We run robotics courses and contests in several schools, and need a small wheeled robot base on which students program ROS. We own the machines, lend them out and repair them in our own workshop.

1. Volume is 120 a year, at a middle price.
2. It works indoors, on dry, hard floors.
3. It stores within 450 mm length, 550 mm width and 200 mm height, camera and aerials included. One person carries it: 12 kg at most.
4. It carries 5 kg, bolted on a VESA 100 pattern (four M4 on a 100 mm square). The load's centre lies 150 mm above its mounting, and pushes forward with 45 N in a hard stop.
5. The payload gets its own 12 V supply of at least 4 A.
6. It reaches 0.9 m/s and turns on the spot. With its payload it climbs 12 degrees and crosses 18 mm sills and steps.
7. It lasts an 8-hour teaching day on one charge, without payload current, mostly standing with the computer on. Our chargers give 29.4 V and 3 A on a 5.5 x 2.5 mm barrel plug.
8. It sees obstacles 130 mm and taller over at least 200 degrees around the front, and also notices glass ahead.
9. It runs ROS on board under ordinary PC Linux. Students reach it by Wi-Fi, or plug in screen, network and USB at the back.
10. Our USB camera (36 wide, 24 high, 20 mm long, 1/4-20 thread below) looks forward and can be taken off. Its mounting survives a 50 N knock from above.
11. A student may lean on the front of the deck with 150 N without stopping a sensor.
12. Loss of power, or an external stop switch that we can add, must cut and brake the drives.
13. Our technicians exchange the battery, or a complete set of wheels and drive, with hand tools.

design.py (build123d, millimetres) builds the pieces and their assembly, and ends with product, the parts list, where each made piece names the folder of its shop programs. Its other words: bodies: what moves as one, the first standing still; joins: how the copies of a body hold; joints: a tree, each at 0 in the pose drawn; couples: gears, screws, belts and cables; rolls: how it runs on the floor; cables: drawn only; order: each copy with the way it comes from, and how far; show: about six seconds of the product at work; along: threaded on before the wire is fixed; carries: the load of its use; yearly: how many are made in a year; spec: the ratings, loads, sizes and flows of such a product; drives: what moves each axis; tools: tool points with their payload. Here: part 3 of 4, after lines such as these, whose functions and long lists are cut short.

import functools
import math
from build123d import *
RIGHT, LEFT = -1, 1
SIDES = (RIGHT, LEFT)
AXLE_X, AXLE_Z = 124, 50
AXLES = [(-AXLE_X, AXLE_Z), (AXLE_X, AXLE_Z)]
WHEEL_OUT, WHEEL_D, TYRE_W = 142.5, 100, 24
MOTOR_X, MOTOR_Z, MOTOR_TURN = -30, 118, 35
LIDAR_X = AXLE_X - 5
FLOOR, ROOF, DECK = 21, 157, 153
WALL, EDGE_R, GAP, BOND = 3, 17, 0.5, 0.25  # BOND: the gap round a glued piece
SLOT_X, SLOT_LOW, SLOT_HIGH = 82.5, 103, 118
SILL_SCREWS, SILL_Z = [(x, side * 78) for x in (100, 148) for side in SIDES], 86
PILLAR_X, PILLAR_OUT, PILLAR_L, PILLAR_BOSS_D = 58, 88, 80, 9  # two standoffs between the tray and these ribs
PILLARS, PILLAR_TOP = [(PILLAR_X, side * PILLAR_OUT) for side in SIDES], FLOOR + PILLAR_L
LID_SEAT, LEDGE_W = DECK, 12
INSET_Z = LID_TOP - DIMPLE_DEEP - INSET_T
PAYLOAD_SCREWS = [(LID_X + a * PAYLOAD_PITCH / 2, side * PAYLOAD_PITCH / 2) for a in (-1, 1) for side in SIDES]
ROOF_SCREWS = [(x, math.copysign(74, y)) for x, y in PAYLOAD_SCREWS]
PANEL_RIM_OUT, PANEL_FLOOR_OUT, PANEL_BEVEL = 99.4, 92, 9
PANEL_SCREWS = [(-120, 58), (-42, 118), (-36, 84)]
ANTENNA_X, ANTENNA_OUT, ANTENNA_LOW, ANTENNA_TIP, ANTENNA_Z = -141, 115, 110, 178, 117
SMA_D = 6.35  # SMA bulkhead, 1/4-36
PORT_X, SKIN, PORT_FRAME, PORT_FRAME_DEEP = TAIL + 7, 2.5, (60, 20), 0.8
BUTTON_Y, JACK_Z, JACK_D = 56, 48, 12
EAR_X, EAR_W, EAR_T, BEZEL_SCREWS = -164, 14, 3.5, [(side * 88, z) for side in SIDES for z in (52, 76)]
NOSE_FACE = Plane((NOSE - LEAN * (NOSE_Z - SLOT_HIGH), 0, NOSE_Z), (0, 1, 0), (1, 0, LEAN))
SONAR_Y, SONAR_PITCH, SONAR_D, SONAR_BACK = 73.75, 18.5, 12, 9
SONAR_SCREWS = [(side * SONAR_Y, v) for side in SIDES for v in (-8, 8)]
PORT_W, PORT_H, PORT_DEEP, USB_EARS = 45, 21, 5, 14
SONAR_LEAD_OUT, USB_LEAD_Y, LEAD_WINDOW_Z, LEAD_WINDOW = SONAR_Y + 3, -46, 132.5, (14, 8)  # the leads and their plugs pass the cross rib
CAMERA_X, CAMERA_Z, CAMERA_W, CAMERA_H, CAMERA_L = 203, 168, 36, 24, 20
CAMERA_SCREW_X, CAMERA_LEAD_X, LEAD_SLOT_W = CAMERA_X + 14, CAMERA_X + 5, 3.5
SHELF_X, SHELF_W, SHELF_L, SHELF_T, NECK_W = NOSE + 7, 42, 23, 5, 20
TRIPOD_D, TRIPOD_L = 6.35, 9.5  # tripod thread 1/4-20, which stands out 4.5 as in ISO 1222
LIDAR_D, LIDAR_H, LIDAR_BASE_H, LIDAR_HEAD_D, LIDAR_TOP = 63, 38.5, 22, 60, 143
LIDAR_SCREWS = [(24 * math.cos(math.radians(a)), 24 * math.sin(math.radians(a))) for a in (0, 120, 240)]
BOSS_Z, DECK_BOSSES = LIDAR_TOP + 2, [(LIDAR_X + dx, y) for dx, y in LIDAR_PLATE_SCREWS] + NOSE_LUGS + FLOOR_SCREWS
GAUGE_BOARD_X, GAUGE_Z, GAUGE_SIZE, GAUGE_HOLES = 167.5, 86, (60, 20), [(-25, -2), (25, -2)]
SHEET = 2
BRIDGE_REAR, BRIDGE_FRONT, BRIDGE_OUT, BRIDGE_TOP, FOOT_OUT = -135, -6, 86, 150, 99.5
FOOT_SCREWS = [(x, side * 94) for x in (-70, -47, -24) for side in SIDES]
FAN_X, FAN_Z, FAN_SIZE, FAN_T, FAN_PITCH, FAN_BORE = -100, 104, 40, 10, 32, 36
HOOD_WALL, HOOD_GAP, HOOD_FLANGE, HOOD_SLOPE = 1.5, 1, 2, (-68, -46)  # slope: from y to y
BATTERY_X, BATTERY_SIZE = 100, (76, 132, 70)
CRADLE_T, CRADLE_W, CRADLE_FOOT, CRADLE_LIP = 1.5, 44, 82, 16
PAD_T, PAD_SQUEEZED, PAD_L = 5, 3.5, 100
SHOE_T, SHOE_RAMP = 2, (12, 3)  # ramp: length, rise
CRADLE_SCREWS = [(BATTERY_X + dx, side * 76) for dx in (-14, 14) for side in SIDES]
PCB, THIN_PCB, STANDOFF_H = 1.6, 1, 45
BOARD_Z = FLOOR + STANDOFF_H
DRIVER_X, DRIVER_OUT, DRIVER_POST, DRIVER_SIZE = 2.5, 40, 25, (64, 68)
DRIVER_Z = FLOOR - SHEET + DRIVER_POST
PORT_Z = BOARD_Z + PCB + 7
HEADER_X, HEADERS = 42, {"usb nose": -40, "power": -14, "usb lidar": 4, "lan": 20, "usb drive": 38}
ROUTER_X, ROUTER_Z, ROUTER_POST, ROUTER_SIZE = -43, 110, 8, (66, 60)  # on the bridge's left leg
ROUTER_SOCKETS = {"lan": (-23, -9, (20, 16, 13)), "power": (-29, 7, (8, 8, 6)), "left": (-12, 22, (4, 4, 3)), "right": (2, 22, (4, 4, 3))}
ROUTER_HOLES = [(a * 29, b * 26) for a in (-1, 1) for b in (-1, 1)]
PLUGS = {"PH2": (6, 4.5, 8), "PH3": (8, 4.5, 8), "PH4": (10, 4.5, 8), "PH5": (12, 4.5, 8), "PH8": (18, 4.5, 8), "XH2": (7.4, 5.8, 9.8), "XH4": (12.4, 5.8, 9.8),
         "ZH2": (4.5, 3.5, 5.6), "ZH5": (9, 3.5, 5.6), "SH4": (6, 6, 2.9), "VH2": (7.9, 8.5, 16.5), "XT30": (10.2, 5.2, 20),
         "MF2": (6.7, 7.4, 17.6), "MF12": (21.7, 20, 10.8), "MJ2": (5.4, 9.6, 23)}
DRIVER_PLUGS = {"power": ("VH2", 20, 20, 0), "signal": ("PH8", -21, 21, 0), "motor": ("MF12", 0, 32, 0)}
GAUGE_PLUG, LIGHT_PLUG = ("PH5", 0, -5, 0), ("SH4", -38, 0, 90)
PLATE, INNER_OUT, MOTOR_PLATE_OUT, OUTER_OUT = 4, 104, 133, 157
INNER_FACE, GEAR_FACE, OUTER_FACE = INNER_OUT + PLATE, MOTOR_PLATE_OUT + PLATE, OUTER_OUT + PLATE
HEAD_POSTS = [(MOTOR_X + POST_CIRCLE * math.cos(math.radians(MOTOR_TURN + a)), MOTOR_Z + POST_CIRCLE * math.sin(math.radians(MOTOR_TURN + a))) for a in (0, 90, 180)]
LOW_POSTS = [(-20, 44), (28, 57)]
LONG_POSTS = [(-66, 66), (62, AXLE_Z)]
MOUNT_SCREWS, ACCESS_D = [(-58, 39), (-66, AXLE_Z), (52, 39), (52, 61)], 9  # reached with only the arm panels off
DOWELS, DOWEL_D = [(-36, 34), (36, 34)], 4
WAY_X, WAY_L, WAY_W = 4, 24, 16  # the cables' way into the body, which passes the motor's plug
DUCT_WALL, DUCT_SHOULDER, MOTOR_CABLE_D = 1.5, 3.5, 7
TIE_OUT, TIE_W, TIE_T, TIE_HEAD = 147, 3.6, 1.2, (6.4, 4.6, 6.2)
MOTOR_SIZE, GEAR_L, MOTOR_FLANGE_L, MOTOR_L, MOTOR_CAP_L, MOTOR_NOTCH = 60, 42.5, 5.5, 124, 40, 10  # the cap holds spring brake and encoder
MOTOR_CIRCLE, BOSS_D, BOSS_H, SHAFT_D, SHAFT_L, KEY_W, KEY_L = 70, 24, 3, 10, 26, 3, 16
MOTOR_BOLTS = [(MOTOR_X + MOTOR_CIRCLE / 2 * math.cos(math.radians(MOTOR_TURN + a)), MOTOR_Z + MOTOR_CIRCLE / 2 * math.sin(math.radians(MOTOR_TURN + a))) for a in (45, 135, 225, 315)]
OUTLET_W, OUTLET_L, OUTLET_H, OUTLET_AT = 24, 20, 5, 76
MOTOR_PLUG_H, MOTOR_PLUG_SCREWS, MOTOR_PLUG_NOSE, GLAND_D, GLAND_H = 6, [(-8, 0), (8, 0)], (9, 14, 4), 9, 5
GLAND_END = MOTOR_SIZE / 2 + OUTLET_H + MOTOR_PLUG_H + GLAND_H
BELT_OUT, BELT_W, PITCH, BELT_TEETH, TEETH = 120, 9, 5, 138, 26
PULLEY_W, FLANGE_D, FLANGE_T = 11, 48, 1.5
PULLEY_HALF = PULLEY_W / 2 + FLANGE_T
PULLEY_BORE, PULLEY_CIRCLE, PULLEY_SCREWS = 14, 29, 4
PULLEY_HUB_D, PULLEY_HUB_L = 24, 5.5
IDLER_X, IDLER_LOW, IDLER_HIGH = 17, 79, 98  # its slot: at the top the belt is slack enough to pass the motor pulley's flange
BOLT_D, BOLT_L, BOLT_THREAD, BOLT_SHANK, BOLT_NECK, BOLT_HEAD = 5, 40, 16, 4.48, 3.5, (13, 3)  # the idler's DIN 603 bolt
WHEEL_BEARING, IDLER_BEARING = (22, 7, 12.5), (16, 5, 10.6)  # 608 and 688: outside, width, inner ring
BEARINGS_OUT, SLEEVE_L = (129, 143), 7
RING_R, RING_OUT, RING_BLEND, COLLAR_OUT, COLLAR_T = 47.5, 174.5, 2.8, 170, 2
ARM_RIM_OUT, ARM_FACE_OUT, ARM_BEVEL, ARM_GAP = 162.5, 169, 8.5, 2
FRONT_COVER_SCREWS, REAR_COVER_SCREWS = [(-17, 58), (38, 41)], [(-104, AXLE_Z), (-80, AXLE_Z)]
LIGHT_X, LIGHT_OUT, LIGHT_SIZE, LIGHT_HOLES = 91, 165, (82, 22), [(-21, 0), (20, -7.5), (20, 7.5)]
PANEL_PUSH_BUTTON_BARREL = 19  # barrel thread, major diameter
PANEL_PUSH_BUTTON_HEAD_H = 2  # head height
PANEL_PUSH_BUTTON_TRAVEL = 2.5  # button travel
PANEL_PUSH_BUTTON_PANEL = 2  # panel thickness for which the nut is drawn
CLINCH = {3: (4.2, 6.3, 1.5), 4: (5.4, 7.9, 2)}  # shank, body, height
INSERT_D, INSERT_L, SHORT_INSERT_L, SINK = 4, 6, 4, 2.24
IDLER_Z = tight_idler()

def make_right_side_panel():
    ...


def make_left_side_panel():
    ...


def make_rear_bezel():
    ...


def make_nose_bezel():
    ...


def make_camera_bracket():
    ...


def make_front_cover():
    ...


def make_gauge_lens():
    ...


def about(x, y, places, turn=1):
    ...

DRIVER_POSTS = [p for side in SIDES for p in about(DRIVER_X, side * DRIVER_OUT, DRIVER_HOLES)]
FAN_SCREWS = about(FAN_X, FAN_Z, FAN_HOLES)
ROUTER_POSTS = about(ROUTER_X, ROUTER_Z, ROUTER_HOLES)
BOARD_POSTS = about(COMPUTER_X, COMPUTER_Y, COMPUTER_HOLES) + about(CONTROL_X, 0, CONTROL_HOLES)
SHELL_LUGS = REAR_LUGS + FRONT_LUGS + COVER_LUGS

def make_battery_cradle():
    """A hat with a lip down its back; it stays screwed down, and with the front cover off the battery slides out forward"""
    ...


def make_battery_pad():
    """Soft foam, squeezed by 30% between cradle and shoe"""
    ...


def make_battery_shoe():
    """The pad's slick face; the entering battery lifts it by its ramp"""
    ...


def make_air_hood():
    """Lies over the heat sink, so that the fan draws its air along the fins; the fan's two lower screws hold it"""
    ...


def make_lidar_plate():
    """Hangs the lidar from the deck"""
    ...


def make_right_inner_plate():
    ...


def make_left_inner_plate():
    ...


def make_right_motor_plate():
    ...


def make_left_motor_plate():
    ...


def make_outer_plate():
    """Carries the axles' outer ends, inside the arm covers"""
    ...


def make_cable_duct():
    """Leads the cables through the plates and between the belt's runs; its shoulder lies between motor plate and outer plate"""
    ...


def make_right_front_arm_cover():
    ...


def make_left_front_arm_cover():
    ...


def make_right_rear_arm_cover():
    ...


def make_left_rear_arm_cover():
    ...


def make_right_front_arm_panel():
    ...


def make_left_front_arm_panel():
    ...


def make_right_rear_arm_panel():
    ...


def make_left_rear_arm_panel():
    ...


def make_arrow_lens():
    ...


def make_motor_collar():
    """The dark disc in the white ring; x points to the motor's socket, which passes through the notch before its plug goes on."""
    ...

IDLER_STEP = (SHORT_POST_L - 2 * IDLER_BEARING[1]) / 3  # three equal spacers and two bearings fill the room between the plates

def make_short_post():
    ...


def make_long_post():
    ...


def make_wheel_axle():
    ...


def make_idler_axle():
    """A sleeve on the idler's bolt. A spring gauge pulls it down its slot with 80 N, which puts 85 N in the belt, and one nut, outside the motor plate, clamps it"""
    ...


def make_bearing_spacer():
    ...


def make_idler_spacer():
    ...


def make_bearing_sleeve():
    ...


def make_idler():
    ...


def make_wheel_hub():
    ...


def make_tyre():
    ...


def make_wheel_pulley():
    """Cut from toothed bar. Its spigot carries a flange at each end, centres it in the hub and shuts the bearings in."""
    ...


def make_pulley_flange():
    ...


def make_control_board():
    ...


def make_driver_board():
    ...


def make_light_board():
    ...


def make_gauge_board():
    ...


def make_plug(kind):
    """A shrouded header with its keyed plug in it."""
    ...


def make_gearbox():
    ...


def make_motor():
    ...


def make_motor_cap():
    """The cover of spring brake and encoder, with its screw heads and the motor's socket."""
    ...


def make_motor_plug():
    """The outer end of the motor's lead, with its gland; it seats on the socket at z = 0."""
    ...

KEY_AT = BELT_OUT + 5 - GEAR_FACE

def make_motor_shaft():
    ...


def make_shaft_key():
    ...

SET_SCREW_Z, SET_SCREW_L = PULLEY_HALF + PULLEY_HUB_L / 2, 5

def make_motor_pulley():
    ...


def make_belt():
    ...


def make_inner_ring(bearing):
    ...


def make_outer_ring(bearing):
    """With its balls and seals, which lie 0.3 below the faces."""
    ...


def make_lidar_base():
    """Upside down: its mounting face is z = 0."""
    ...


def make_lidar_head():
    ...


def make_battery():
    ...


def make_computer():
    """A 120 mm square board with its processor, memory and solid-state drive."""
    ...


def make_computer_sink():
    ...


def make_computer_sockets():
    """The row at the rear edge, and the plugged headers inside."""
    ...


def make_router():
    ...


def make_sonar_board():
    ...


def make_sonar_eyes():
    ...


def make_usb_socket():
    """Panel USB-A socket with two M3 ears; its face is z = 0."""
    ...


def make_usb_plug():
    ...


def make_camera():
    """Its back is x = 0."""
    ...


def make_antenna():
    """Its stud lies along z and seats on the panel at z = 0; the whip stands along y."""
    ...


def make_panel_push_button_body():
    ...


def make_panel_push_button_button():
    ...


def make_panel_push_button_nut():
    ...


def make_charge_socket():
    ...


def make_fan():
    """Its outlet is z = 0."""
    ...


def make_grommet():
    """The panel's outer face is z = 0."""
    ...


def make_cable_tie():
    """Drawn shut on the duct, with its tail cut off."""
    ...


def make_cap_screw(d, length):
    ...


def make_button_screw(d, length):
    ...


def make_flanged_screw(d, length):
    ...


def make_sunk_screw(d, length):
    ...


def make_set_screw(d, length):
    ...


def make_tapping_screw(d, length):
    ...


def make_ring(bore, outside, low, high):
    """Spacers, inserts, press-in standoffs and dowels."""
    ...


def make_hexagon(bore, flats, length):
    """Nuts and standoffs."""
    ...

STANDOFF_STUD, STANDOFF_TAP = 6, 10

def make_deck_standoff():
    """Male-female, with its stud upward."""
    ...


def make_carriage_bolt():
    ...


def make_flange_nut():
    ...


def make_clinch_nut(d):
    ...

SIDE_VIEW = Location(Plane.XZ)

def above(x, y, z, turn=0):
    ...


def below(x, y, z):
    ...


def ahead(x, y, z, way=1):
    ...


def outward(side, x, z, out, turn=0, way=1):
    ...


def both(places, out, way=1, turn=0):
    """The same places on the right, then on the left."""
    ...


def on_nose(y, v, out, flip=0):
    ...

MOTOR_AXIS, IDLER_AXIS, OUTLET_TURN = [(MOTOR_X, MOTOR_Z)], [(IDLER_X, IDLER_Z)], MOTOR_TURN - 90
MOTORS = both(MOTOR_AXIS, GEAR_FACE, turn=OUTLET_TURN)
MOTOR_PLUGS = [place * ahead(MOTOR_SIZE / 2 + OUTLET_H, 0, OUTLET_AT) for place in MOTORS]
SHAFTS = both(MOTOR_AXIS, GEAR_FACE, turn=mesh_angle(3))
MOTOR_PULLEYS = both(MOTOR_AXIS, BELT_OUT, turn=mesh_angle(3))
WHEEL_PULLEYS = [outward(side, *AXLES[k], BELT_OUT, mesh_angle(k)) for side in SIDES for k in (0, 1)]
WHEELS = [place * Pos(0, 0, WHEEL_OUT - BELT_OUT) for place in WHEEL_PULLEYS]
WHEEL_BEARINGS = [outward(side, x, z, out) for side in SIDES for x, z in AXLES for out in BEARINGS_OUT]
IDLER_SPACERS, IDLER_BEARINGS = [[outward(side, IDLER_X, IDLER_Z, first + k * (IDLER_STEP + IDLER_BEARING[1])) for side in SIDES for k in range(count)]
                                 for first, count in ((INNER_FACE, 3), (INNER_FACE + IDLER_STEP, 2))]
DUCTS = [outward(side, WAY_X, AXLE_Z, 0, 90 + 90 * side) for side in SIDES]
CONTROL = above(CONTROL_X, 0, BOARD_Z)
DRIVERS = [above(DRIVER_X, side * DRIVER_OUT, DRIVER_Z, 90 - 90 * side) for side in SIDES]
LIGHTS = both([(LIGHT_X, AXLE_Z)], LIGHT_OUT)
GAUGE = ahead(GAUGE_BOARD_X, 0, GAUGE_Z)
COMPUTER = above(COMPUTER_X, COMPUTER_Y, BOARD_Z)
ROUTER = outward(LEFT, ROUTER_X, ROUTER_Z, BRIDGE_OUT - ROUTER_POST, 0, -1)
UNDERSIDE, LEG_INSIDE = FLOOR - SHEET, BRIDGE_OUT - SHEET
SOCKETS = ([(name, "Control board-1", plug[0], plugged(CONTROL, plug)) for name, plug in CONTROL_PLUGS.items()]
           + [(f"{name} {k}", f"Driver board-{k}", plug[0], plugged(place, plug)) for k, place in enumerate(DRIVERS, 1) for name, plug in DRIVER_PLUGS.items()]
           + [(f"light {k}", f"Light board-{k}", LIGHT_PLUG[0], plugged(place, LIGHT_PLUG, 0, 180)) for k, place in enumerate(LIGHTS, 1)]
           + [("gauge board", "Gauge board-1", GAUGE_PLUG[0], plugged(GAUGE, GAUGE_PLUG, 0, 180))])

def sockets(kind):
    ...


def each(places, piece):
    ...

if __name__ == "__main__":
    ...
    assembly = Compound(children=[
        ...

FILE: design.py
        Location() * make_rear_bezel(),  # Rear bezel-1
        Location() * make_nose_bezel(),  # Nose bezel-1
        Location() * make_front_cover(),  # Front cover-1
        Location() * make_gauge_lens(),  # Gauge lens-1
        Location() * make_camera_bracket(),  # Camera bracket-1
        SIDE_VIEW * make_right_side_panel(),  # Right side panel-1
        SIDE_VIEW * make_left_side_panel(),  # Left side panel-1
        above(BATTERY_X, 0, FLOOR) * make_battery(),  # Battery-1
        above(BATTERY_X, 0, FLOOR + BATTERY_SIZE[2] + SHOE_T + PAD_SQUEEZED - PAD_T) * make_battery_pad(),  # Battery pad-1
        above(BATTERY_X, 0, FLOOR + BATTERY_SIZE[2]) * make_battery_shoe(),  # Battery shoe-1
        above(BATTERY_X, 0, FLOOR) * make_battery_cradle(),  # Battery cradle-1
        above(LIDAR_X, 0, LIDAR_TOP) * make_lidar_plate(),  # Lidar plate-1
        above(LIDAR_X, 0, LIDAR_TOP) * make_lidar_base(),  # Lidar base-1
        above(LIDAR_X, 0, LIDAR_TOP) * make_lidar_head(),  # Lidar head-1
        above(CAMERA_X, 0, CAMERA_Z) * make_camera(),  # Camera-1
        on_nose(0, 0, -PORT_DEEP - 2) * make_usb_socket(),  # USB socket-1
        on_nose(0, 0, -PORT_DEEP - 2) * make_usb_plug(),  # USB plug-1
        *each([on_nose(side * SONAR_Y, 0, -SONAR_BACK) for side in SIDES], make_sonar_board()),  # Sonar board
        *each([on_nose(side * SONAR_Y, 0, -SONAR_BACK) for side in SIDES], make_sonar_eyes()),  # Sonar transducers
        *each([Pos(ANTENNA_X, side * PANEL_FLOOR_OUT, ANTENNA_Z) * Rot(0, 0, 90 + 90 * side) * SIDE_VIEW for side in SIDES], make_antenna()),  # Antenna
        *each(both([(ANTENNA_X, ANTENNA_Z)], PANEL_FLOOR_OUT - SKIN, -1), make_hexagon(SMA_D, 8, 2)),  # Antenna nut
        ahead(PORT_X, BUTTON_Y, PORT_Z, -1) * make_panel_push_button_body(),  # Power switch-1
        ahead(PORT_X, BUTTON_Y, PORT_Z, -1) * make_panel_push_button_button(),  # Power button-1
        ahead(PORT_X + SKIN - PANEL_PUSH_BUTTON_PANEL, BUTTON_Y, PORT_Z, -1) * Rot(0, 0, 30) * make_panel_push_button_nut(),  # Power button nut-1
        ahead(PORT_X, BUTTON_Y, JACK_Z, -1) * make_charge_socket(),  # Charge socket-1
        ahead(PORT_X + SKIN, BUTTON_Y, JACK_Z) * make_hexagon(JACK_D, 14, 4.3),  # Socket nut-1
        outward(RIGHT, FAN_X, FAN_Z, LEG_INSIDE, 0, -1) * make_fan(),  # Fan-1
        Location() * make_air_hood(),  # Air hood-1
        COMPUTER * make_computer(),  # Computer-1
        COMPUTER * make_computer_sink(),  # Computer heat sink-1
        COMPUTER * make_computer_sockets(),  # Computer sockets-1
        ROUTER * make_router(),  # Router-1
        CONTROL * make_control_board(),  # Control board-1
        GAUGE * make_gauge_board(),  # Gauge board-1
        *each(DRIVERS, make_driver_board()),  # Driver board
        *each(LIGHTS, make_light_board()),  # Light board
        *each(sockets("PH2"), make_plug("PH2")),  # Plug PH2
        *each(sockets("PH3"), make_plug("PH3")),  # Plug PH3
        *each(sockets("PH4"), make_plug("PH4")),  # Plug PH4
        *each(sockets("PH5"), make_plug("PH5")),  # Plug PH5
        *each(sockets("PH8"), make_plug("PH8")),  # Plug PH8
        *each(sockets("XH2"), make_plug("XH2")),  # Plug XH2
        *each(sockets("XH4"), make_plug("XH4")),  # Plug XH4
        *each(sockets("ZH2"), make_plug("ZH2")),  # Plug ZH2
        *each(sockets("ZH5"), make_plug("ZH5")),  # Plug ZH5
        *each(sockets("SH4"), make_plug("SH4")),  # Plug SH4
        *each(sockets("VH2"), make_plug("VH2")),  # Plug VH2
        *each(sockets("XT30"), make_plug("XT30")),  # Plug XT30
        *each(sockets("MF2"), make_plug("MF2")),  # Plug MF2
        *each(sockets("MF12"), make_plug("MF12")),  # Plug MF12
        *each(sockets("MJ2"), make_plug("MJ2")),  # Plug MJ2
        *each(both([(WAY_X, AXLE_Z)], INNER_OUT), make_grommet()),  # Grommet
        *each([below(x, y, BRIDGE_TOP - SHEET) for x, y in PAYLOAD_SCREWS], make_clinch_nut(4)),  # Payload nut
        *each([above(x, y, INSET_Z) for x, y in PAYLOAD_SCREWS], make_sunk_screw(4, 12)),  # Top plate screw
        *each([above(x, y, FLOOR) for x, y in BOARD_POSTS], make_hexagon(3, 5.5, STANDOFF_H)),  # Board standoff
        *each([above(x, y, UNDERSIDE) for x, y in DRIVER_POSTS], make_ring(3, CLINCH[3][0], 0, DRIVER_POST)),  # Driver standoff
        *each([outward(LEFT, x, z, BRIDGE_OUT, 0, -1) for x, z in ROUTER_POSTS], make_ring(3, CLINCH[3][0], 0, ROUTER_POST)),  # Router standoff
        *each([below(x, y, UNDERSIDE) for x, y in BOARD_POSTS], make_sunk_screw(3, 8)),  # Standoff screw
        *each([above(x, y, z + PCB) for places, z in ((DRIVER_POSTS, DRIVER_Z), (BOARD_POSTS, BOARD_Z)) for x, y in places], make_button_screw(3, 6)),  # Board screw
        *each([ROUTER * Pos(x, y, PCB) for x, y in ROUTER_HOLES], make_button_screw(3, 6)),  # Router screw
        *each([below(x, y, z) for places, z in ((SHELL_LUGS, FLOOR), (PILLARS, PILLAR_TOP)) for x, y in places], make_ring(3, INSERT_D, -INSERT_L, 0)),  # Insert
        *each([above(x, y, FLOOR) for x, y in PILLARS], make_deck_standoff()),  # Deck standoff
        *each([below(x, y, UNDERSIDE) for x, y in SHELL_LUGS + PILLARS], make_sunk_screw(3, 8)),  # Shell screw
        *each([above(x, y, FLOOR + CRADLE_T) for x, y in CRADLE_SCREWS], make_clinch_nut(3)),  # Cradle nut
        *each([below(x, y, UNDERSIDE) for x, y in CRADLE_SCREWS], make_sunk_screw(3, 6)),  # Cradle screw
        *each([above(x, y, FLOOR + SHEET) for x, y in FOOT_SCREWS], make_clinch_nut(3)),  # Foot nut
        *each([below(x, y, UNDERSIDE) for x, y in FOOT_SCREWS], make_sunk_screw(3, 6)),  # Foot screw
        *each([below(x, y, BRIDGE_TOP - SHEET) for x, y in ROOF_SCREWS], make_clinch_nut(3)),  # Roof nut
        *each([above(x, y, LID_SEAT) for x, y in ROOF_SCREWS], make_button_screw(3, 8)),  # Roof screw
        *each(both(PANEL_SCREWS, LEG_INSIDE, -1), make_clinch_nut(3)),  # Panel nut
        *each(both(PANEL_SCREWS, PANEL_FLOOR_OUT), make_button_screw(3, 10)),  # Panel screw
        *each([outward(RIGHT, x, z, LEG_INSIDE - FAN_T, 0, -1) for x, z in FAN_SCREWS[1::2]], make_button_screw(3, 14)),  # Fan screw
        *each([outward(RIGHT, x, z, LEG_INSIDE - FAN_T - HOOD_FLANGE, 0, -1) for x, z in FAN_SCREWS[::2]], make_button_screw(3, 16)),  # Hood screw
        *each([outward(RIGHT, x, z, BRIDGE_OUT) for x, z in FAN_SCREWS], make_clinch_nut(3)),  # Fan nut
        *each([ahead(EAR_X + EAR_T, y, z) for y, z in BEZEL_SCREWS], make_tapping_screw(2.9, 9.5)),  # Bezel screw
        *each([below(x, y, SILL_Z - WALL) for x, y in SILL_SCREWS], make_tapping_screw(2.9, 9.5)),  # Slot floor screw
        *each([below(x, y, BOSS_Z) for x, y in DECK_BOSSES], make_ring(3, INSERT_D, -SHORT_INSERT_L, 0)),  # Deck insert
        *each([below(x, y, BOSS_Z - SHEET) for x, y in DECK_BOSSES], make_button_screw(3, 6)),  # Deck screw
        *each([above(x, y, LIDAR_TOP + SHEET) for x, y in about(LIDAR_X, 0, LIDAR_SCREWS)], make_button_screw(3, 6)),  # Lidar screw
        *each([on_nose(y, v, -SONAR_BACK - PCB, 180) for y, v in SONAR_SCREWS], make_tapping_screw(2.2, 6.5)),  # Sonar screw
        *each([ahead(GAUGE_BOARD_X, y, GAUGE_Z + v, -1) for y, v in GAUGE_HOLES], make_tapping_screw(2.2, 6.5)),  # Gauge screw
        *each([on_nose(side * USB_EARS, 0, 0) for side in SIDES], make_button_screw(3, 12)),  # Bracket screw
        below(CAMERA_SCREW_X, 0, CAMERA_Z - CAMERA_H / 2 - SHELF_T) * make_button_screw(TRIPOD_D, TRIPOD_L),  # Camera screw-1
        # wheel groups
        Pos(0, -INNER_OUT, 0) * SIDE_VIEW * make_right_inner_plate(),  # Right inner plate-1
        Pos(0, INNER_OUT, 0) * SIDE_VIEW * make_left_inner_plate(),  # Left inner plate-1
        Pos(0, -MOTOR_PLATE_OUT, 0) * SIDE_VIEW * make_right_motor_plate(),  # Right motor plate-1
        Pos(0, MOTOR_PLATE_OUT, 0) * SIDE_VIEW * make_left_motor_plate(),  # Left motor plate-1
        *each([Pos(0, y, 0) * SIDE_VIEW for y in (-OUTER_OUT, OUTER_FACE)], make_outer_plate()),  # Outer plate
        *each(both(HEAD_POSTS + LOW_POSTS, INNER_FACE), make_short_post()),  # Short post
        *each(both(LONG_POSTS, INNER_FACE), make_long_post()),  # Long post
        *each(both(LOW_POSTS, GEAR_FACE), make_ring(4.3, 8, 0, OUTER_OUT - GEAR_FACE)),  # Plate spacer

        *each(both(DOWELS, INNER_OUT - SHEET), make_ring(0, DOWEL_D, 0, SHEET + PLATE)),  # Dowel
        *each(both(HEAD_POSTS + LOW_POSTS + LONG_POSTS, INNER_OUT, -1), make_sunk_screw(4, 12)),  # Inner plate screw
        *each(both(HEAD_POSTS, GEAR_FACE), make_sunk_screw(4, 12)),  # Motor plate screw
        *each(both(LOW_POSTS, OUTER_FACE), make_button_screw(4, 35)),  # Tie screw
        *each(both(LONG_POSTS, OUTER_FACE), make_button_screw(4, 12)),  # Outer plate screw
        *each(both(MOUNT_SCREWS, INNER_OUT - SHEET, -1), make_clinch_nut(4)),  # Mount nut
        *each(both(MOUNT_SCREWS, INNER_FACE), make_cap_screw(4, 8)),  # Mount screw
        *each(MOTORS, make_gearbox()),  # Gearbox
        *each(MOTORS, make_motor()),  # Motor
        *each(MOTORS, make_motor_cap()),  # Motor cap
        *each(MOTOR_PLUGS, make_motor_plug()),  # Motor plug
        *each([place * Pos(x, y, MOTOR_PLUG_H) for place in MOTOR_PLUGS for x, y in MOTOR_PLUG_SCREWS], make_button_screw(3, 10)),  # Motor plug screw
        *each(SHAFTS, make_motor_shaft()),  # Motor shaft
        *each([place * Location((SHAFT_D / 2 - 1.8, 0, KEY_AT), (0, 90, 0)) for place in SHAFTS], make_shaft_key()),  # Shaft key
        *each(MOTOR_PULLEYS, make_motor_pulley()),  # Motor pulley
        *each([place * Location((SHAFT_D / 2 + 1.2 + SET_SCREW_L, 0, SET_SCREW_Z), (0, 90, 0)) for place in MOTOR_PULLEYS], make_set_screw(4, SET_SCREW_L)),  # Set screw
        *each(both(MOTOR_BOLTS, GEAR_FACE + GEAR_L + MOTOR_FLANGE_L), make_cap_screw(4, 55)),  # Motor screw
        *each(DUCTS, make_cable_duct()),  # Cable duct
        *each(DUCTS, make_cable_tie()),  # Cable tie
        *each(both(MOTOR_BOLTS, MOTOR_PLATE_OUT, -1), make_clinch_nut(4)),  # Motor nut
        *each([Pos(0, side * BELT_OUT, 0) * SIDE_VIEW for side in SIDES], make_belt()),  # Belt
        *each(both(IDLER_AXIS, INNER_FACE + IDLER_STEP), make_idler()),  # Idler
        *each(both(IDLER_AXIS, INNER_FACE), make_idler_axle()),  # Idler axle
        *each(IDLER_SPACERS, make_idler_spacer()),  # Idler spacer
        *each(IDLER_BEARINGS, make_inner_ring(IDLER_BEARING)),  # Idler bearing inner ring
        *each(IDLER_BEARINGS, make_outer_ring(IDLER_BEARING)),  # Idler bearing outer ring
        *each(both(IDLER_AXIS, INNER_OUT, -1), make_carriage_bolt()),  # Idler bolt
        *each(both(IDLER_AXIS, GEAR_FACE), make_flange_nut()),  # Idler nut
        *each(both(AXLES, INNER_FACE), make_wheel_axle()),  # Wheel axle
        *each(both(AXLES, INNER_OUT, -1) + both(AXLES, OUTER_FACE), make_flanged_screw(5, 10)),  # Axle screw
        *each(WHEELS, make_wheel_hub()),  # Wheel hub
        *each(WHEELS, make_tyre()),  # Tyre
        *each(WHEEL_PULLEYS, make_wheel_pulley()),  # Wheel pulley
        *each([place * Pos(0, 0, z) for place in WHEEL_PULLEYS for z in (-PULLEY_HALF, PULLEY_W / 2)], make_pulley_flange()),  # Pulley flange
        *each([place * Rot(0, 0, 360 * k / PULLEY_SCREWS) * below(PULLEY_CIRCLE / 2, 0, -PULLEY_HALF) for place in WHEEL_PULLEYS for k in range(PULLEY_SCREWS)], make_button_screw(3, 20)),  # Pulley screw
        *each(WHEEL_BEARINGS, make_inner_ring(WHEEL_BEARING)),  # Wheel bearing inner ring
        *each(WHEEL_BEARINGS, make_outer_ring(WHEEL_BEARING)),  # Wheel bearing outer ring
        *each([place * Pos(0, 0, WHEEL_BEARING[1]) for place in WHEEL_BEARINGS], make_bearing_spacer()),  # Bearing spacer
        *each(both(AXLES, BEARINGS_OUT[0] + WHEEL_BEARING[1]), make_bearing_sleeve()),  # Bearing sleeve
        SIDE_VIEW * make_right_front_arm_cover(),  # Right front arm cover-1
        SIDE_VIEW * make_left_front_arm_cover(),  # Left front arm cover-1
        SIDE_VIEW * make_right_rear_arm_cover(),  # Right rear arm cover-1
        SIDE_VIEW * make_left_rear_arm_cover(),  # Left rear arm cover-1
        SIDE_VIEW * make_right_front_arm_panel(),  # Right front arm panel-1
        SIDE_VIEW * make_left_front_arm_panel(),  # Left front arm panel-1
        SIDE_VIEW * make_right_rear_arm_panel(),  # Right rear arm panel-1
        SIDE_VIEW * make_left_rear_arm_panel(),  # Left rear arm panel-1
        *each(both(MOTOR_AXIS, COLLAR_OUT, turn=OUTLET_TURN), make_motor_collar()),  # Motor collar
        *each(both([(0, AXLE_Z)], ARM_FACE_OUT), make_arrow_lens()),  # Arrow lens
        *each(both(about(LIGHT_X, AXLE_Z, LIGHT_HOLES), LIGHT_OUT, -1), make_tapping_screw(2, 5)),  # Light screw
        *each(both(FRONT_COVER_SCREWS + REAR_COVER_SCREWS, OUTER_FACE + SKIN), make_button_screw(3, 6)),  # Arm cover screw
    ])


# Pieces

WHITE, BLACK, CHARCOAL, BLACK_ANODISED = "white paint", "#1c1c1e paint", "#272728 paint", "#202022 anodised aluminium"
GREY_ANODISED, MOTOR_GREY = "#5a5c60 anodised aluminium", "#77797c paint"


def made(material, finish, *names, **more):
    return {name: {"folder": name.lower().replace(" ", "_"), "material": material, "finish": finish, **more} for name in names}


def standard(size, *names, **more):
    return {name: {"bought": size, **more} for name in names}


def screws(size, *names):
    return standard(size, *names, finish="blackened steel")


def unit(name, material, finish, grams, *threads, **more):
    return {"bought": name, "material": material, "finish": finish, "grams": grams, **({"threads": list(threads)} if threads else {}), **more}


def thread(d, start, end, male=False, pitch=None):
    return {"male": male, "d": d, "pitch": pitch or {3: 0.5, 4: 0.7, 5: 0.8, TRIPOD_D: 1.27}[d], "from": list(start), "to": list(end)}


def end_threads(outside, d, deep):
    low, high = outside[0][1], outside[-1][1]
    return [thread(d, (0, 0, low), (0, 0, low + deep)), thread(d, (0, 0, high), (0, 0, high - deep))]


# At each side's wheels, with the payload: 12 degrees uphill and speeding up ask 1.0 N m, the 18 mm step 2.1, a turn on the spot 2.0
RATED_TORQUE, PEAK_TORQUE = 1.6, 3.2
GEAR_MOTOR = "brushless gear motor 60 mm, 24 V 40 W, 15:1 gearbox, 200 rpm, 1.6 N m, Hall sensors and 1000-line encoder, spring brake 0.12 N m on the motor's shaft, 24 V 5 W"
LIDAR = "triangulating lidar 360 degrees with brushless motor, 5 V 2.5 W, 63 x 38.5"
PC = "x86 single-board computer 120 x 120, 12 V 15 W, with heat sink, 4 GB and 128 GB drive, three USB headers"
SONAR = "ultrasonic range module 40 kHz, 5 V 0.1 W"
ANTENNA = "swivel antenna 2.4 GHz with SMA bulkhead"
BUTTON, JACK = "panel push button 19 mm, latching, flush, 5 A", "DC barrel socket, panel 5.5 x 2.5, M12, 30 V 5 A"
PLUG_NAMES = {**{f"{series}{ways}": f"JST {series} connector, {ways} ways, {amps} A" for series, amps, sizes in
                 (("PH", 2, (2, 3, 4, 5, 8)), ("XH", 3, (2, 4)), ("ZH", 1, (2, 5)), ("SH", 1, (4,)), ("VH", 10, (2,))) for ways in sizes},
              "MF2": "Micro-Fit 3.0 connector, 2 ways, 8 A", "MF12": "Micro-Fit 3.0 connector, 12 ways, 8 A", "MJ2": "Mini-Fit Jr connector, 2 ways, 9 A", "XT30": "XT30 connector, 2 ways, 15 A"}

PIECES = {
    **made("PA12", WHITE, "Upper shell", "Rear shell", "Right front shell", "Left front shell", "Slot floor", "Deck floor", "Right front arm cover", "Left front arm cover"),
    **made("PA12", CHARCOAL, "Top plate", "Rear bezel", "Nose bezel"),
    **made("PA12", BLACK, "Front cover", "Camera bracket", "Right side panel", "Left side panel", "Right rear arm cover", "Left rear arm cover",
           "Right front arm panel", "Left front arm panel", "Right rear arm panel", "Left rear arm panel"),
    **made("PA12", "black plastic", "Cable duct", "Air hood", "Battery shoe"),
    **made("rubber EPDM", "#272728 rubber", "Dimple pad"),
    **made("resin", "#19e6e6 plastic", "Arrow lens", "Gauge lens"),
    **made("steel DC01", BLACK, "Tray", "Bridge", "Battery cradle"),
    **made("foam", "dark grey foam", "Battery pad"),
    **made("aluminium 5052-H32", "aluminium", "Lidar plate"),
    **made("aluminium 5052-H32", BLACK_ANODISED, "Motor collar", "Pulley flange"),
    **made("aluminium 6061-T6", BLACK_ANODISED, "Right inner plate", "Left inner plate", "Right motor plate", "Left motor plate", "Outer plate", "Long post"),
    **made("aluminium 6063-T6", BLACK_ANODISED, "Wheel pulley"),
    **made("aluminium 6061-T6", GREY_ANODISED, "Short post", "Idler"),
    **made("aluminium 6061-T6", "#9c9ea2 anodised aluminium", "Wheel hub"),
    **made("aluminium 6061-T6", "aluminium", "Idler spacer", "Bearing spacer", "Bearing sleeve"),
    **made("stainless steel 303", "stainless steel", "Wheel axle", "Idler axle"),
    **made("rubber NR", "black rubber", "Tyre"),
    **made("FR4", "green plastic", "Control board", "Driver board", "Light board", "Gauge board"),
    "Gearbox": unit(GEAR_MOTOR, "aluminium", MOTOR_GREY, 400),
    "Motor": unit(GEAR_MOTOR, "aluminium", MOTOR_GREY, 510),
    "Motor cap": unit(GEAR_MOTOR, "aluminium", BLACK, 260, *[thread(3, (MOTOR_SIZE / 2 + OUTLET_H, y, OUTLET_AT), (MOTOR_SIZE / 2, y, OUTLET_AT)) for y, _ in MOTOR_PLUG_SCREWS]),
    "Motor plug": unit("servo motor plug with cable gland, keyed, 12 ways, 8 A", "brass in PA6", "black plastic", 8),
    "Motor shaft": unit(GEAR_MOTOR, "steel C45", "steel", 28),
    "Shaft key": unit("parallel key DIN6885 A 3 x 3 x 16, steel C45", "steel C45", "steel", 1),
    "Motor pulley": unit("timing pulley HTD 5M, 26 teeth, 9 mm belt, bore 10, keyway", "aluminium 6061", BLACK_ANODISED, 50,
                         thread(4, (SHAFT_D / 2 + 1.4, 0, SET_SCREW_Z), (PULLEY_HUB_D / 2, 0, SET_SCREW_Z))),
    "Belt": unit("timing belt round-tooth 5 mm, 9 wide, endless, 690 long, 138 teeth", "rubber", "#303032 rubber", 21, flexible=True),
    "Battery": unit("lithium-ion battery pack 7S4P 18650, 24 V 11.2 Ah, with protection board and thermistor", "cells in shrink sleeve", "#2a62c8 plastic", 1450),
    "Lidar base": unit(LIDAR, "ABS", "black plastic", 95, *[thread(3, (x, y, 0), (x, y, -6)) for x, y in LIDAR_SCREWS]),
    "Lidar head": unit(LIDAR, "ABS", "black plastic", 45),
    "Computer": unit(PC, "FR4", "green plastic", 170),
    "Computer heat sink": unit(PC, "aluminium", "aluminium", 96),
    "Computer sockets": unit(PC, "steel", "dark grey steel", 35),
    "Router": unit("Wi-Fi router module, 5 V 2 W", "FR4", "#1e4f8a plastic", 35),
    "Camera": unit("USB camera 5 V 1 W", "ABS", "#262628 plastic", 30, thread(TRIPOD_D, (CAMERA_SCREW_X - CAMERA_X, 0, -CAMERA_H / 2), (CAMERA_SCREW_X - CAMERA_X, 0, 7 - CAMERA_H / 2))),
    "Camera screw": unit("button head screw 1/4-20 x 3/8", "steel", "blackened steel", 4, thread(TRIPOD_D, (0, 0, 0), (0, 0, -TRIPOD_L), True)),
    "USB socket": unit("USB-A panel socket with lead", "PVC", "black plastic", 10, *[thread(3, (side * USB_EARS, 0, 0), (side * USB_EARS, 0, -7)) for side in SIDES]),
    "USB plug": unit("USB-A plug", "PVC", "black plastic", 5),
    "Sonar board": unit(SONAR, "FR4", "#1e4f8a plastic", 4),
    "Sonar transducers": unit(SONAR, "aluminium", "dark grey steel", 4),
    "Antenna": unit(ANTENNA, "TPE on brass", "white plastic", 12, thread(SMA_D, (0, 0, 0), (0, 0, -7), True, 0.7)),
    "Antenna nut": unit(ANTENNA, "brass", "brass", 0.5, thread(SMA_D, (0, 0, 0), (0, 0, 2), False, 0.7)),
    "Power switch": unit(BUTTON, "stainless steel 304", "stainless steel", 21.6, thread(PANEL_PUSH_BUTTON_BARREL, (0, 0, 0), (0, 0, -16), True, 1)),
    "Power button": unit(BUTTON, "stainless steel 304", "stainless steel", 3.6),
    "Power button nut": unit(BUTTON, "nickel brass", "nickel", 4.2, thread(PANEL_PUSH_BUTTON_BARREL, (0, 0, -2), (0, 0, -5), False, 1)),
    "Charge socket": unit(JACK, "brass", "nickel", 6, thread(JACK_D, (0, 0, 0), (0, 0, -14), True, 1)),
    "Socket nut": unit(JACK, "brass", "nickel", 2, thread(JACK_D, (0, 0, 0), (0, 0, 4.3), False, 1)),
    "Fan": unit("axial fan 40 x 40 x 10, 12 V 1 W, 11 m3/h", "PBT", "black plastic", 17),
    "Grommet": unit("rubber grommet for a 28 mm hole, 28 x 23, 2 mm panel", "rubber", "black rubber", 3, flexible=True),
    "Board standoff": unit("hexagon standoff M3 x 45, female-female, 5.5 across flats, brass", "brass", "brass", 8, *end_threads([(0, 0), (0, STANDOFF_H)], 3, 10)),
    "Deck standoff": unit("male-female hexagon standoff M3 x 80 + 6, 5.5 across flats, brass", "brass", "brass", 17,
                          thread(3, (0, 0, 0), (0, 0, STANDOFF_TAP)), thread(3, (0, 0, PILLAR_L), (0, 0, PILLAR_L + STANDOFF_STUD), True)),
    "Plate spacer": unit("aluminium round spacer M4 x 20, plain, outside 8", "aluminium", BLACK_ANODISED, 2),
    "Cable tie": unit("cable tie 3.6 x 140, nylon, 180 N", "pa66", "black plastic", 0.7, flexible=True),
    "Axle screw": unit("flanged button head screw M5 x 10, with locking patch", "steel", "blackened steel", 2.8, thread(5, (0, 0, 0), (0, 0, -10), True)),
    "Idler bolt": unit("carriage bolt M5 x 40, DIN 603, class 4.6, zinc plated", "zinc steel", "zinc steel", 6.9, thread(BOLT_D, (0, 0, -BOLT_L), (0, 0, BOLT_THREAD - BOLT_L), True)),
    "Idler nut": unit("serrated flange nut M5, class 8, black zinc, DIN 6923", "steel, class 8", "blackened steel", 2.1, thread(BOLT_D, (0, 0, 0), (0, 0, 5))),
    # Each is a header with its plug in it; only the header is soldered, and the plug pulls out
    **{f"Plug {kind}": unit(name, "brass in PA6", {"XT30": "yellow plastic", "MF2": "black plastic", "MF12": "black plastic"}.get(kind, "#eee8d8 plastic"), round(math.prod(PLUGS[kind]) / 700, 1)) for kind, name in PLUG_NAMES.items()},
    **standard("BEARING 608", "Wheel bearing inner ring", "Wheel bearing outer ring"),
    **standard("BEARING 688", "Idler bearing inner ring", "Idler bearing outer ring"),
    **standard("STANDOFF M3x25", "Driver standoff"),
    **standard("STANDOFF M3x8", "Router standoff"),
    **standard("INSERT M3x6", "Insert"),
    **standard("INSERT M3x4", "Deck insert"),
    **standard("CLINCH M3", "Cradle nut", "Foot nut", "Roof nut", "Panel nut", "Fan nut"),
    **standard("CLINCH M4", "Payload nut", "Mount nut", "Motor nut"),
    **standard("ISO2338 4x6", "Dowel"),
    # The screws of the wheel groups, the set screws and the fan's screws go in with medium threadlocker
    **screws("ISO4762 M4x55", "Motor screw"),
    **screws("ISO4762 M4x8", "Mount screw"),
    **screws("ISO4026 M4x5", "Set screw"),
    **screws("ISO10642 M3x6", "Cradle screw", "Foot screw"),
    **screws("ISO10642 M3x8", "Standoff screw", "Shell screw"),
    **screws("ISO10642 M4x12", "Inner plate screw", "Motor plate screw", "Top plate screw"),
    **screws("ISO7380 M3x6", "Board screw", "Router screw", "Lidar screw", "Deck screw", "Arm cover screw"),
    **screws("ISO7380 M3x8", "Roof screw"),
    **screws("ISO7380 M3x10", "Panel screw", "Motor plug screw"),
    **screws("ISO7380 M3x12", "Bracket screw"),
    **screws("ISO7380 M3x14", "Fan screw"),
    **screws("ISO7380 M3x16", "Hood screw"),
    **screws("ISO7380 M3x20", "Pulley screw"),
    **screws("ISO7380 M4x12", "Outer plate screw"),
    **screws("ISO7380 M4x35", "Tie screw"),
    **standard("TAPPING 2.9x9.5", "Bezel screw", "Slot floor screw"),
    **standard("TAPPING 2.2x6.5", "Sonar screw", "Gauge screw"),
    **standard("TAPPING 2x5", "Light screw"),
}


def run(name, first, last=None):
    """Copies first to last of a piece; with one number, that many from the first."""
    return [f"{name}-{k}" for k in (range(first, last + 1) if last else range(1, first + 1))]


def share(name, count, k):
    """The k-th lot of count copies: those of one side, or of one wheel."""
    return run(name, (k - 1) * count + 1, k * count)


def plugs_on(board_name):
    return [f"Plug {s[2]}-{sum(t[2] == s[2] for t in SOCKETS[:k + 1])}" for k, s in enumerate(SOCKETS) if s[1] == board_name]


def joined(copies, to, how):
    return [[copy, to, how] for copy in copies]


HANDS = [(1, RIGHT, "Right"), (2, LEFT, "Left")]
WHEEL_NAMES = [(2 * k - 1 + end, side, AXLES[end], k, f"{hand.lower()} {('rear', 'front')[end]} wheel") for k, side, hand in HANDS for end in (0, 1)]
BOARDS = ["Control board-1", "Gauge board-1", *run("Driver board", 2), *run("Light board", 2)]

BODIES = {
    "frame": [],
    **{f"{hand.lower()} motor": [f"{name}-{k}" for name in ("Motor shaft", "Shaft key", "Motor pulley", "Set screw")] for k, _, hand in HANDS},
    **{name: [f"{piece}-{w}" for piece in ("Wheel hub", "Tyre", "Wheel pulley", "Bearing sleeve")] + share("Pulley flange", 2, w)
       + share("Pulley screw", PULLEY_SCREWS, w) + share("Wheel bearing outer ring", 2, w) for w, _, _, _, name in WHEEL_NAMES},
    **{f"{hand.lower()} idler": [f"Idler-{k}", *share("Idler bearing outer ring", 2, k)] for k, _, hand in HANDS},
    "lidar head": ["Lidar head-1"],
    "power button": ["Power button-1"],
}

JOINS = [
    *joined(run("Mount nut", 8) + run("Driver standoff", 8), "Tray-1", "press"),
    *joined(run("Grommet", 2), "Tray-1", "snap"),
    *joined(run("Foot nut", 6) + run("Roof nut", 4) + run("Payload nut", 4) + run("Panel nut", 6) + run("Fan nut", 4) + run("Router standoff", 4), "Bridge-1", "press"),
    *joined(run("Cradle nut", 4), "Battery cradle-1", "press"),
    # The inserts are knurled and are melted in
    *joined(run("Insert", 4), "Rear shell-1", "press"),
    *joined(["Insert-5", "Insert-7"], "Right front shell-1", "press"),
    *joined(["Insert-6", "Insert-8"], "Left front shell-1", "press"),
    *joined(run("Insert", 9, 10), "Front cover-1", "press"),
    *joined(run("Insert", 11, 12) + run("Deck insert", 10), "Upper shell-1", "press"),
    *joined(run("Dimple pad", 4), "Top plate-1", "press"),
    *joined(["Battery cradle-1", "Battery shoe-1"], "Battery pad-1", "glue"),
    ["Gauge lens-1", "Front cover-1", "glue"],
    ["Computer heat sink-1", "Computer-1", "glue"],
    ["Computer sockets-1", "Computer-1", "solder"],
    ["USB plug-1", "USB socket-1", "press"],  # it is held by the socket's spring contacts, and pulls out by hand
    *[join for name in BOARDS for join in joined(plugs_on(name), name, "solder")],
    *[join for k, _, hand in HANDS for join in (
        *joined(share("Dowel", 2, k), f"{hand} inner plate-1", "press"),
        *joined(share("Motor nut", 4, k), f"{hand} motor plate-1", "press"),
        *joined(share("Idler bearing outer ring", 2, k), f"Idler-{k}", "press"),
        *joined([f"{hand} front arm panel-1", f"{hand} rear arm panel-1"], f"Outer plate-{k}", "snap"),  # a pull of about 30 N takes one off
        [f"Cable tie-{k}", f"Cable duct-{k}", "tie"],
        [f"Motor collar-{k}", f"{hand} front arm cover-1", "glue"],
        [f"Arrow lens-{k}", f"{hand} front arm panel-1", "glue"])],
    *[join for w in range(1, 5) for join in ([f"Tyre-{w}", f"Wheel hub-{w}", "overmould"], *joined(share("Wheel bearing outer ring", 2, w), f"Wheel hub-{w}", "press"))],
]


def hinge(name, at, axis=(0, 1, 0)):
    return {"name": name, "type": "hinge", "on": "frame", "moves": name, "at": list(at), "axis": list(axis)}


JOINTS = [
    *[hinge(f"{hand.lower()} motor", (MOTOR_X, side * BELT_OUT, MOTOR_Z)) for _, side, hand in HANDS],
    *[hinge(name, (x, side * WHEEL_OUT, z)) for _, side, (x, z), _, name in WHEEL_NAMES],
    *[hinge(f"{hand.lower()} idler", (IDLER_X, side * BELT_OUT, IDLER_Z)) for _, side, hand in HANDS],
    hinge("lidar head", (LIDAR_X, 0, SLOT_HIGH), (0, 0, 1)),
    {**hinge("power button", (PORT_X - PANEL_PUSH_BUTTON_HEAD_H, BUTTON_Y, PORT_Z), (1, 0, 0)), "type": "slide", "range": [0, PANEL_PUSH_BUTTON_TRAVEL]},
]
COUPLES = [
    *[{"follows": name, "drive": f"{name.split()[0]} motor", "between": [f"Wheel pulley-{w}", f"Motor pulley-{k}"], "belt": f"Belt-{k}"} for w, _, _, k, name in WHEEL_NAMES],
    *[{"follows": f"{hand.lower()} idler", "drive": f"{hand.lower()} motor", "between": [f"Idler-{k}", f"Motor pulley-{k}"], "belt": f"Belt-{k}", "crossed": True} for k, _, hand in HANDS],
]


# Order of assembly

OVER, UNDER, FRONT, BACK = (0, 0, 1), (0, 0, -1), (1, 0, 0), (-1, 0, 0)
NOSE_OUT, NOSE_IN = tuple(NOSE_FACE.z_dir), tuple(-NOSE_FACE.z_dir)


def put(copies, way=None, travel=30):
    return {"put": [copies] if isinstance(copies, str) else copies, **({"from": list(way), "travel": travel} if way else {})}


def group(name, way, travel, *steps):
    return [{"group": name, "steps": list(steps)}, put(f"@{name}", way, travel)]


def board_group(name, plugs_from, way, travel):
    return group(name.lower(), way, travel, put(name), put(plugs_on(name), plugs_from))


def wheel_steps(w, out, inward):
    rings = [[f"Wheel bearing {ring} ring-{n}" for ring in ("inner", "outer")] for n in (2 * w - 1, 2 * w)]
    return [*group(f"wheel {w}", out, 70, put(f"Wheel hub-{w}"), put(f"Tyre-{w}", out),  # the rubber is pressed and cured on the hub
                   put(rings[1], inward), put([f"Bearing sleeve-{w}", f"Bearing spacer-{2 * w - 1}"], inward), put(rings[0], inward),
                   put(f"Pulley flange-{2 * w}", inward), put(f"Wheel pulley-{w}", inward), put(f"Pulley flange-{2 * w - 1}", inward),
                   put(share("Pulley screw", PULLEY_SCREWS, w), inward)),
            put(f"Bearing spacer-{2 * w}", out)]


def wheel_group_steps(k, side, hand):
    out, inward = (0, side, 0), (0, -side, 0)
    idler_rings = [[f"Idler bearing {ring} ring-{n}" for ring in ("inner", "outer")] for n in (2 * k - 1, 2 * k)]
    spacers = share("Idler spacer", 3, k)
    set_screw_way = tuple((MOTOR_PULLEYS[k - 1] * Pos(1, 0, 0)).position - MOTOR_PULLEYS[k - 1].position)
    plug_way = tuple(Plane(MOTOR_PLUGS[k - 1]).z_dir)
    return [
        *group(f"{hand} wheel group", out, 40,
               put(f"{hand} inner plate-1"), put(share("Dowel", 2, k), inward),
               put(share("Short post", 5, k) + share("Long post", 2, k), out), put(share("Inner plate screw", 7, k), inward),
               put(share("Wheel axle", 2, k), out), put(share("Axle screw", 2, k) + [f"Idler bolt-{k}"], inward, 45),
               put(f"Idler axle-{k}", out, 40), put(spacers[0], out, 40),
               *group(f"{hand} idler", out, 40, put(f"Idler-{k}"), put(idler_rings[0], inward), put(spacers[1], out), put(idler_rings[1], out)), put(spacers[2], out),
               {"put": [f"Belt-{k}"], "in_place": "wound"},  # it is endless, and lies slack with the idler at the top of its slot while the pulleys go in
               *wheel_steps(2 * k - 1, out, inward), *wheel_steps(2 * k, out, inward),
               *group(f"{hand} motor", out, 60, put(f"{hand} motor plate-1"), put(share("Motor nut", 4, k), inward),
                      put([f"{name}-{k}" for name in ("Gearbox", "Motor", "Motor cap", "Motor shaft")], out, 40), put(share("Motor screw", 4, k), out, 70),
                      put(f"Shaft key-{k}", set_screw_way, 10), put(f"Motor pulley-{k}", inward), put(f"Set screw-{k}", set_screw_way, 12)),
               put(share("Motor plate screw", 3, k), out), put(f"Idler nut-{k}", out),
               put(share("Plate spacer", 2, k) + [f"Cable duct-{k}"], out, 60), put(f"Outer plate-{k}", out, 80),
               put(share("Tie screw", 2, k) + share("Outer plate screw", 2, k), out, 45),
               put(share("Axle screw", 2, k + 2), out),
               *group(f"{hand} ring", out, 110, put(f"{hand} front arm cover-1"), put(f"Motor collar-{k}", out)),
               put(f"{hand} rear arm cover-1", out), put(share("Arm cover screw", 4, k), out)),
        put(share("Mount screw", 4, k), out, 75),
        *group(f"{hand} light", out, 30, put(f"{hand} front arm panel-1"), put(f"Arrow lens-{k}", inward),
               *board_group(f"Light board-{k}", inward, inward, 30), put(share("Light screw", 3, k), inward)),
        put(f"{hand} rear arm panel-1", out),
        # the motor's lead goes in through panel, duct and grommet, and is plugged into the driver while the tray is still open
        put(f"Motor plug-{k}", plug_way, 10), put(share("Motor plug screw", 2, k), plug_way, 15),
        {"put": [f"Cable tie-{k}"], "in_place": "tied"},
    ]


def side_panel_steps(k, side, hand):
    out, inward = (0, side, 0), (0, -side, 0)
    return [*group(f"{hand} side", out, 30, put(f"{hand} side panel-1"), put(f"Antenna-{k}", out), put(f"Antenna nut-{k}", inward)), put(share("Panel screw", 3, k), out)]


ORDER = [
    put("Tray-1"),
    *[put(share("Mount nut", 4, k) + [f"Grommet-{k}"], (0, -side, 0), 15) for k, side, _ in HANDS],
    put(run("Driver standoff", 8), UNDER, 40),
    put(run("Board standoff", 8), OVER), put(run("Standoff screw", 8), UNDER),
    *board_group("Driver board-1", OVER, OVER, 60), *board_group("Driver board-2", OVER, OVER, 60), put(run("Board screw", 8), OVER, 60),
    *wheel_group_steps(*HANDS[0]), *wheel_group_steps(*HANDS[1]),
    *group("rear", OVER, 130, put("Rear shell-1"), put(run("Insert", 4), UNDER), put("Rear bezel-1", FRONT), put(run("Bezel screw", 4), FRONT),
           put(["Power switch-1", "Power button-1"], BACK, 50), put("Charge socket-1", BACK), put(["Power button nut-1", "Socket nut-1"], FRONT, 45)),
    put(run("Shell screw", 4), UNDER),
    {"put": ["Computer-1", "Computer heat sink-1", "Computer sockets-1"], "path": [[5, 0, 0], [0, 0, 90]]},
    *board_group("Control board-1", OVER, OVER, 80), put(run("Board screw", 9, 16), OVER, 80),
    *group("cradle", OVER, 90, put("Battery cradle-1"), put(run("Cradle nut", 4), OVER), put("Battery pad-1", UNDER, 80), put("Battery shoe-1", UNDER, 80)),
    put(run("Cradle screw", 4), UNDER),
    *group("bridge", OVER, 150, put("Bridge-1"), put(run("Foot nut", 6), OVER, 10), put(run("Roof nut", 4) + run("Payload nut", 4), UNDER, 10),
           *[put(share("Panel nut", 3, k), (0, -side, 0), 10) for k, side, _ in HANDS],
           put(run("Router standoff", 4), (0, LEFT, 0), 15), put("Router-1", (0, RIGHT, 0)), put(run("Router screw", 4), (0, RIGHT, 0)),
           put(run("Fan nut", 4), (0, RIGHT, 0), 10), put("Fan-1", (0, LEFT, 0)), put(run("Fan screw", 2), (0, LEFT, 0)),
           put("Air hood-1", (0, LEFT, 0)), put(run("Hood screw", 2), (0, LEFT, 0)),
           *side_panel_steps(*HANDS[0]), *side_panel_steps(*HANDS[1])),  # both antennas are plugged into the router here, on the bench
    put(run("Foot screw", 6), UNDER),
    *group("front", OVER, 140, put("Slot floor-1"), put(["Right front shell-1", "Left front shell-1"], UNDER), put(run("Slot floor screw", 4), UNDER, 80),
           put(run("Insert", 5, 8), UNDER)), put(run("Shell screw", 5, 8), UNDER),
    put("Battery-1", FRONT, 120),
    *group("cover", FRONT, 50, put("Front cover-1"), put(run("Insert", 9, 10), UNDER), {"put": ["Gauge lens-1"], "path": [[0, 0, -6], [-40, 0, 0]]},
           *board_group("Gauge board-1", BACK, BACK, 30), put(run("Gauge screw", 2), BACK)),
    put(run("Shell screw", 9, 10), UNDER),
    *group("top", OVER, 120, put("Upper shell-1"), put(run("Insert", 11, 12) + run("Deck insert", 10), UNDER),
           *group("nose", FRONT, 50, put("Nose bezel-1"), *[put([f"Sonar board-{k}", f"Sonar transducers-{k}"], NOSE_IN) for k in (1, 2)], put(run("Sonar screw", 4), NOSE_IN),
                  put("USB socket-1", NOSE_IN), put("Camera bracket-1", NOSE_OUT), put(run("Bracket screw", 2), NOSE_OUT, 22), put("USB plug-1", NOSE_OUT, 11),
                  put("Camera-1", OVER), put("Camera screw-1", UNDER)),
           put(run("Deck screw", 5, 6), UNDER, 40),
           *group("lidar", UNDER, 50, put("Lidar plate-1"), put(["Lidar base-1", "Lidar head-1"], UNDER), put(run("Lidar screw", 3), OVER)),
           put(run("Deck screw", 4), UNDER, 40), put("Deck floor-1", UNDER, 40), put(run("Deck screw", 7, 10), UNDER, 40), put(run("Deck standoff", 2), UNDER)),
    put(run("Roof screw", 4), OVER), put(run("Shell screw", 11, 12), UNDER),
    put("Top plate-1", OVER), put(run("Top plate screw", 4), OVER), put(run("Dimple pad", 4), OVER, 10),
]


# Cables

def lead(d, finish, *corners):
    """A cable along straights, bent round each corner to a little over three diameters."""
    points = [Vector(c) for c in corners]
    ways = [(b - a).normalized() for a, b in zip(points, points[1:])]
    through = [(points[0], ways[0])]
    for corner, before, after in zip(points[1:], ways, ways[1:]):
        leg = 3.25 * d * math.tan(math.radians(before.get_angle(after)) / 2)
        through += [(corner - before * leg, before), (corner + after * leg, after)]
    through.append((points[-1], ways[-1]))
    return {"d": d, "finish": f"{finish} rubber", "through": [["frame", [round(v, 2) for v in at], [round(v, 3) for v in way]] for at, way in through]}


def twin(apart, *corners):
    return [lead(1.5, finish, *[Vector(c) + Vector(apart) * way / 2 for c in corners]) for way, finish in ((1, "red"), (-1, "black"))]


def mouth(name):
    """The middle of the face by which the wires leave an upright plug."""
    _, _, kind, place = next(s for s in SOCKETS if s[0] == name)
    return (place * Pos(0, 0, PLUGS[kind][2])).position


def header(name):
    return (COMPUTER * Pos(HEADER_X, HEADERS[name], PCB + 10)).position


def router(name, way):
    """The middle of a router socket's rear face or top."""
    x, y, (long, _, high) = ROUTER_SOCKETS[name]
    return (ROUTER * (Pos(x - long / 2, y, PCB + high / 2) if way == "rear" else Pos(x, y, PCB + high))).position


def drop(end, z):
    """The last two corners of a lead that comes down on a plug from the height z."""
    return (end.X, end.Y, z), end


def rise(end, z):
    return drop(end, z)[::-1]


MOTOR_SOCKET_Z = DRIVER_Z + PCB + PLUGS["MF12"][2] / 2


def side_leads(k, side, hand):
    hand = hand.lower()
    outlet = (MOTORS[k - 1] * Pos(GLAND_END, 0, OUTLET_AT)).position
    light_y, light_x = side * (LIGHT_OUT - PLUGS["SH4"][2] / 2), WAY_X + 6
    tied = AXLE_Z - (WAY_W - MOTOR_CABLE_D) / 2
    through_duct = [(WAY_X, side * (TIE_OUT + way), z) for way, z in ((26, AXLE_Z), (5, tied), (-5, tied))] + [(DRIVER_X, side * (TIE_OUT - 26), MOTOR_SOCKET_Z)]
    sonar_y, sonar_back = side * SONAR_LEAD_OUT, -SONAR_BACK - PCB - PLUGS["PH4"][2]
    radio, cross_y, cross_z = router(hand, "top"), 61 + 3 * side, 137 - 5 * side
    across_bridge = [(radio.X, cross_y, cross_z), (ANTENNA_X, cross_y, cross_z), (ANTENNA_X, -76, cross_z), (ANTENNA_X, -76, ANTENNA_Z)]
    radio_way = across_bridge if side == RIGHT else [(ANTENNA_X, cross_y, cross_z), (ANTENNA_X, cross_y, ANTENNA_Z)]
    return [
        lead(MOTOR_CABLE_D, "black", outlet, (WAY_X, outlet.Y, AXLE_Z), *through_duct, (DRIVER_X, side * (DRIVER_OUT + DRIVER_PLUGS["motor"][2] + PLUGS["MF12"][1] / 2), MOTOR_SOCKET_Z)),
        lead(4, "red", *rise(mouth(f"{hand} power"), 99), *drop(mouth(f"power {k}"), 99)),
        lead(3, "grey", *rise(mouth(f"{hand} signal"), 107), *drop(mouth(f"signal {k}"), 107)),
        *twin((0, 0, 1.6), (LIGHT_X + LIGHT_PLUG[1] - 3, light_y, AXLE_Z), (light_x, light_y, AXLE_Z), (light_x, side * 90, AXLE_Z), (light_x, side * 90, 88), *drop(mouth(f"{hand} light"), 88)),
        lead(2.5, "grey", on_nose(sonar_y, 0, sonar_back).position, on_nose(sonar_y, 0, sonar_back - 10).position, (76, sonar_y, 128), *drop(mouth(f"{hand} sonar"), 128)),
        lead(1.4, "black", radio, (radio.X, cross_y, radio.Z), *radio_way, (ANTENNA_X, side * (PANEL_FLOOR_OUT - 7), ANTENNA_Z)),
    ]


USB_LEAD, LAN, ROUTER_POWER = on_nose(-9.5, 0, -PORT_DEEP - 14.5).position, router("lan", "rear"), router("power", "rear")
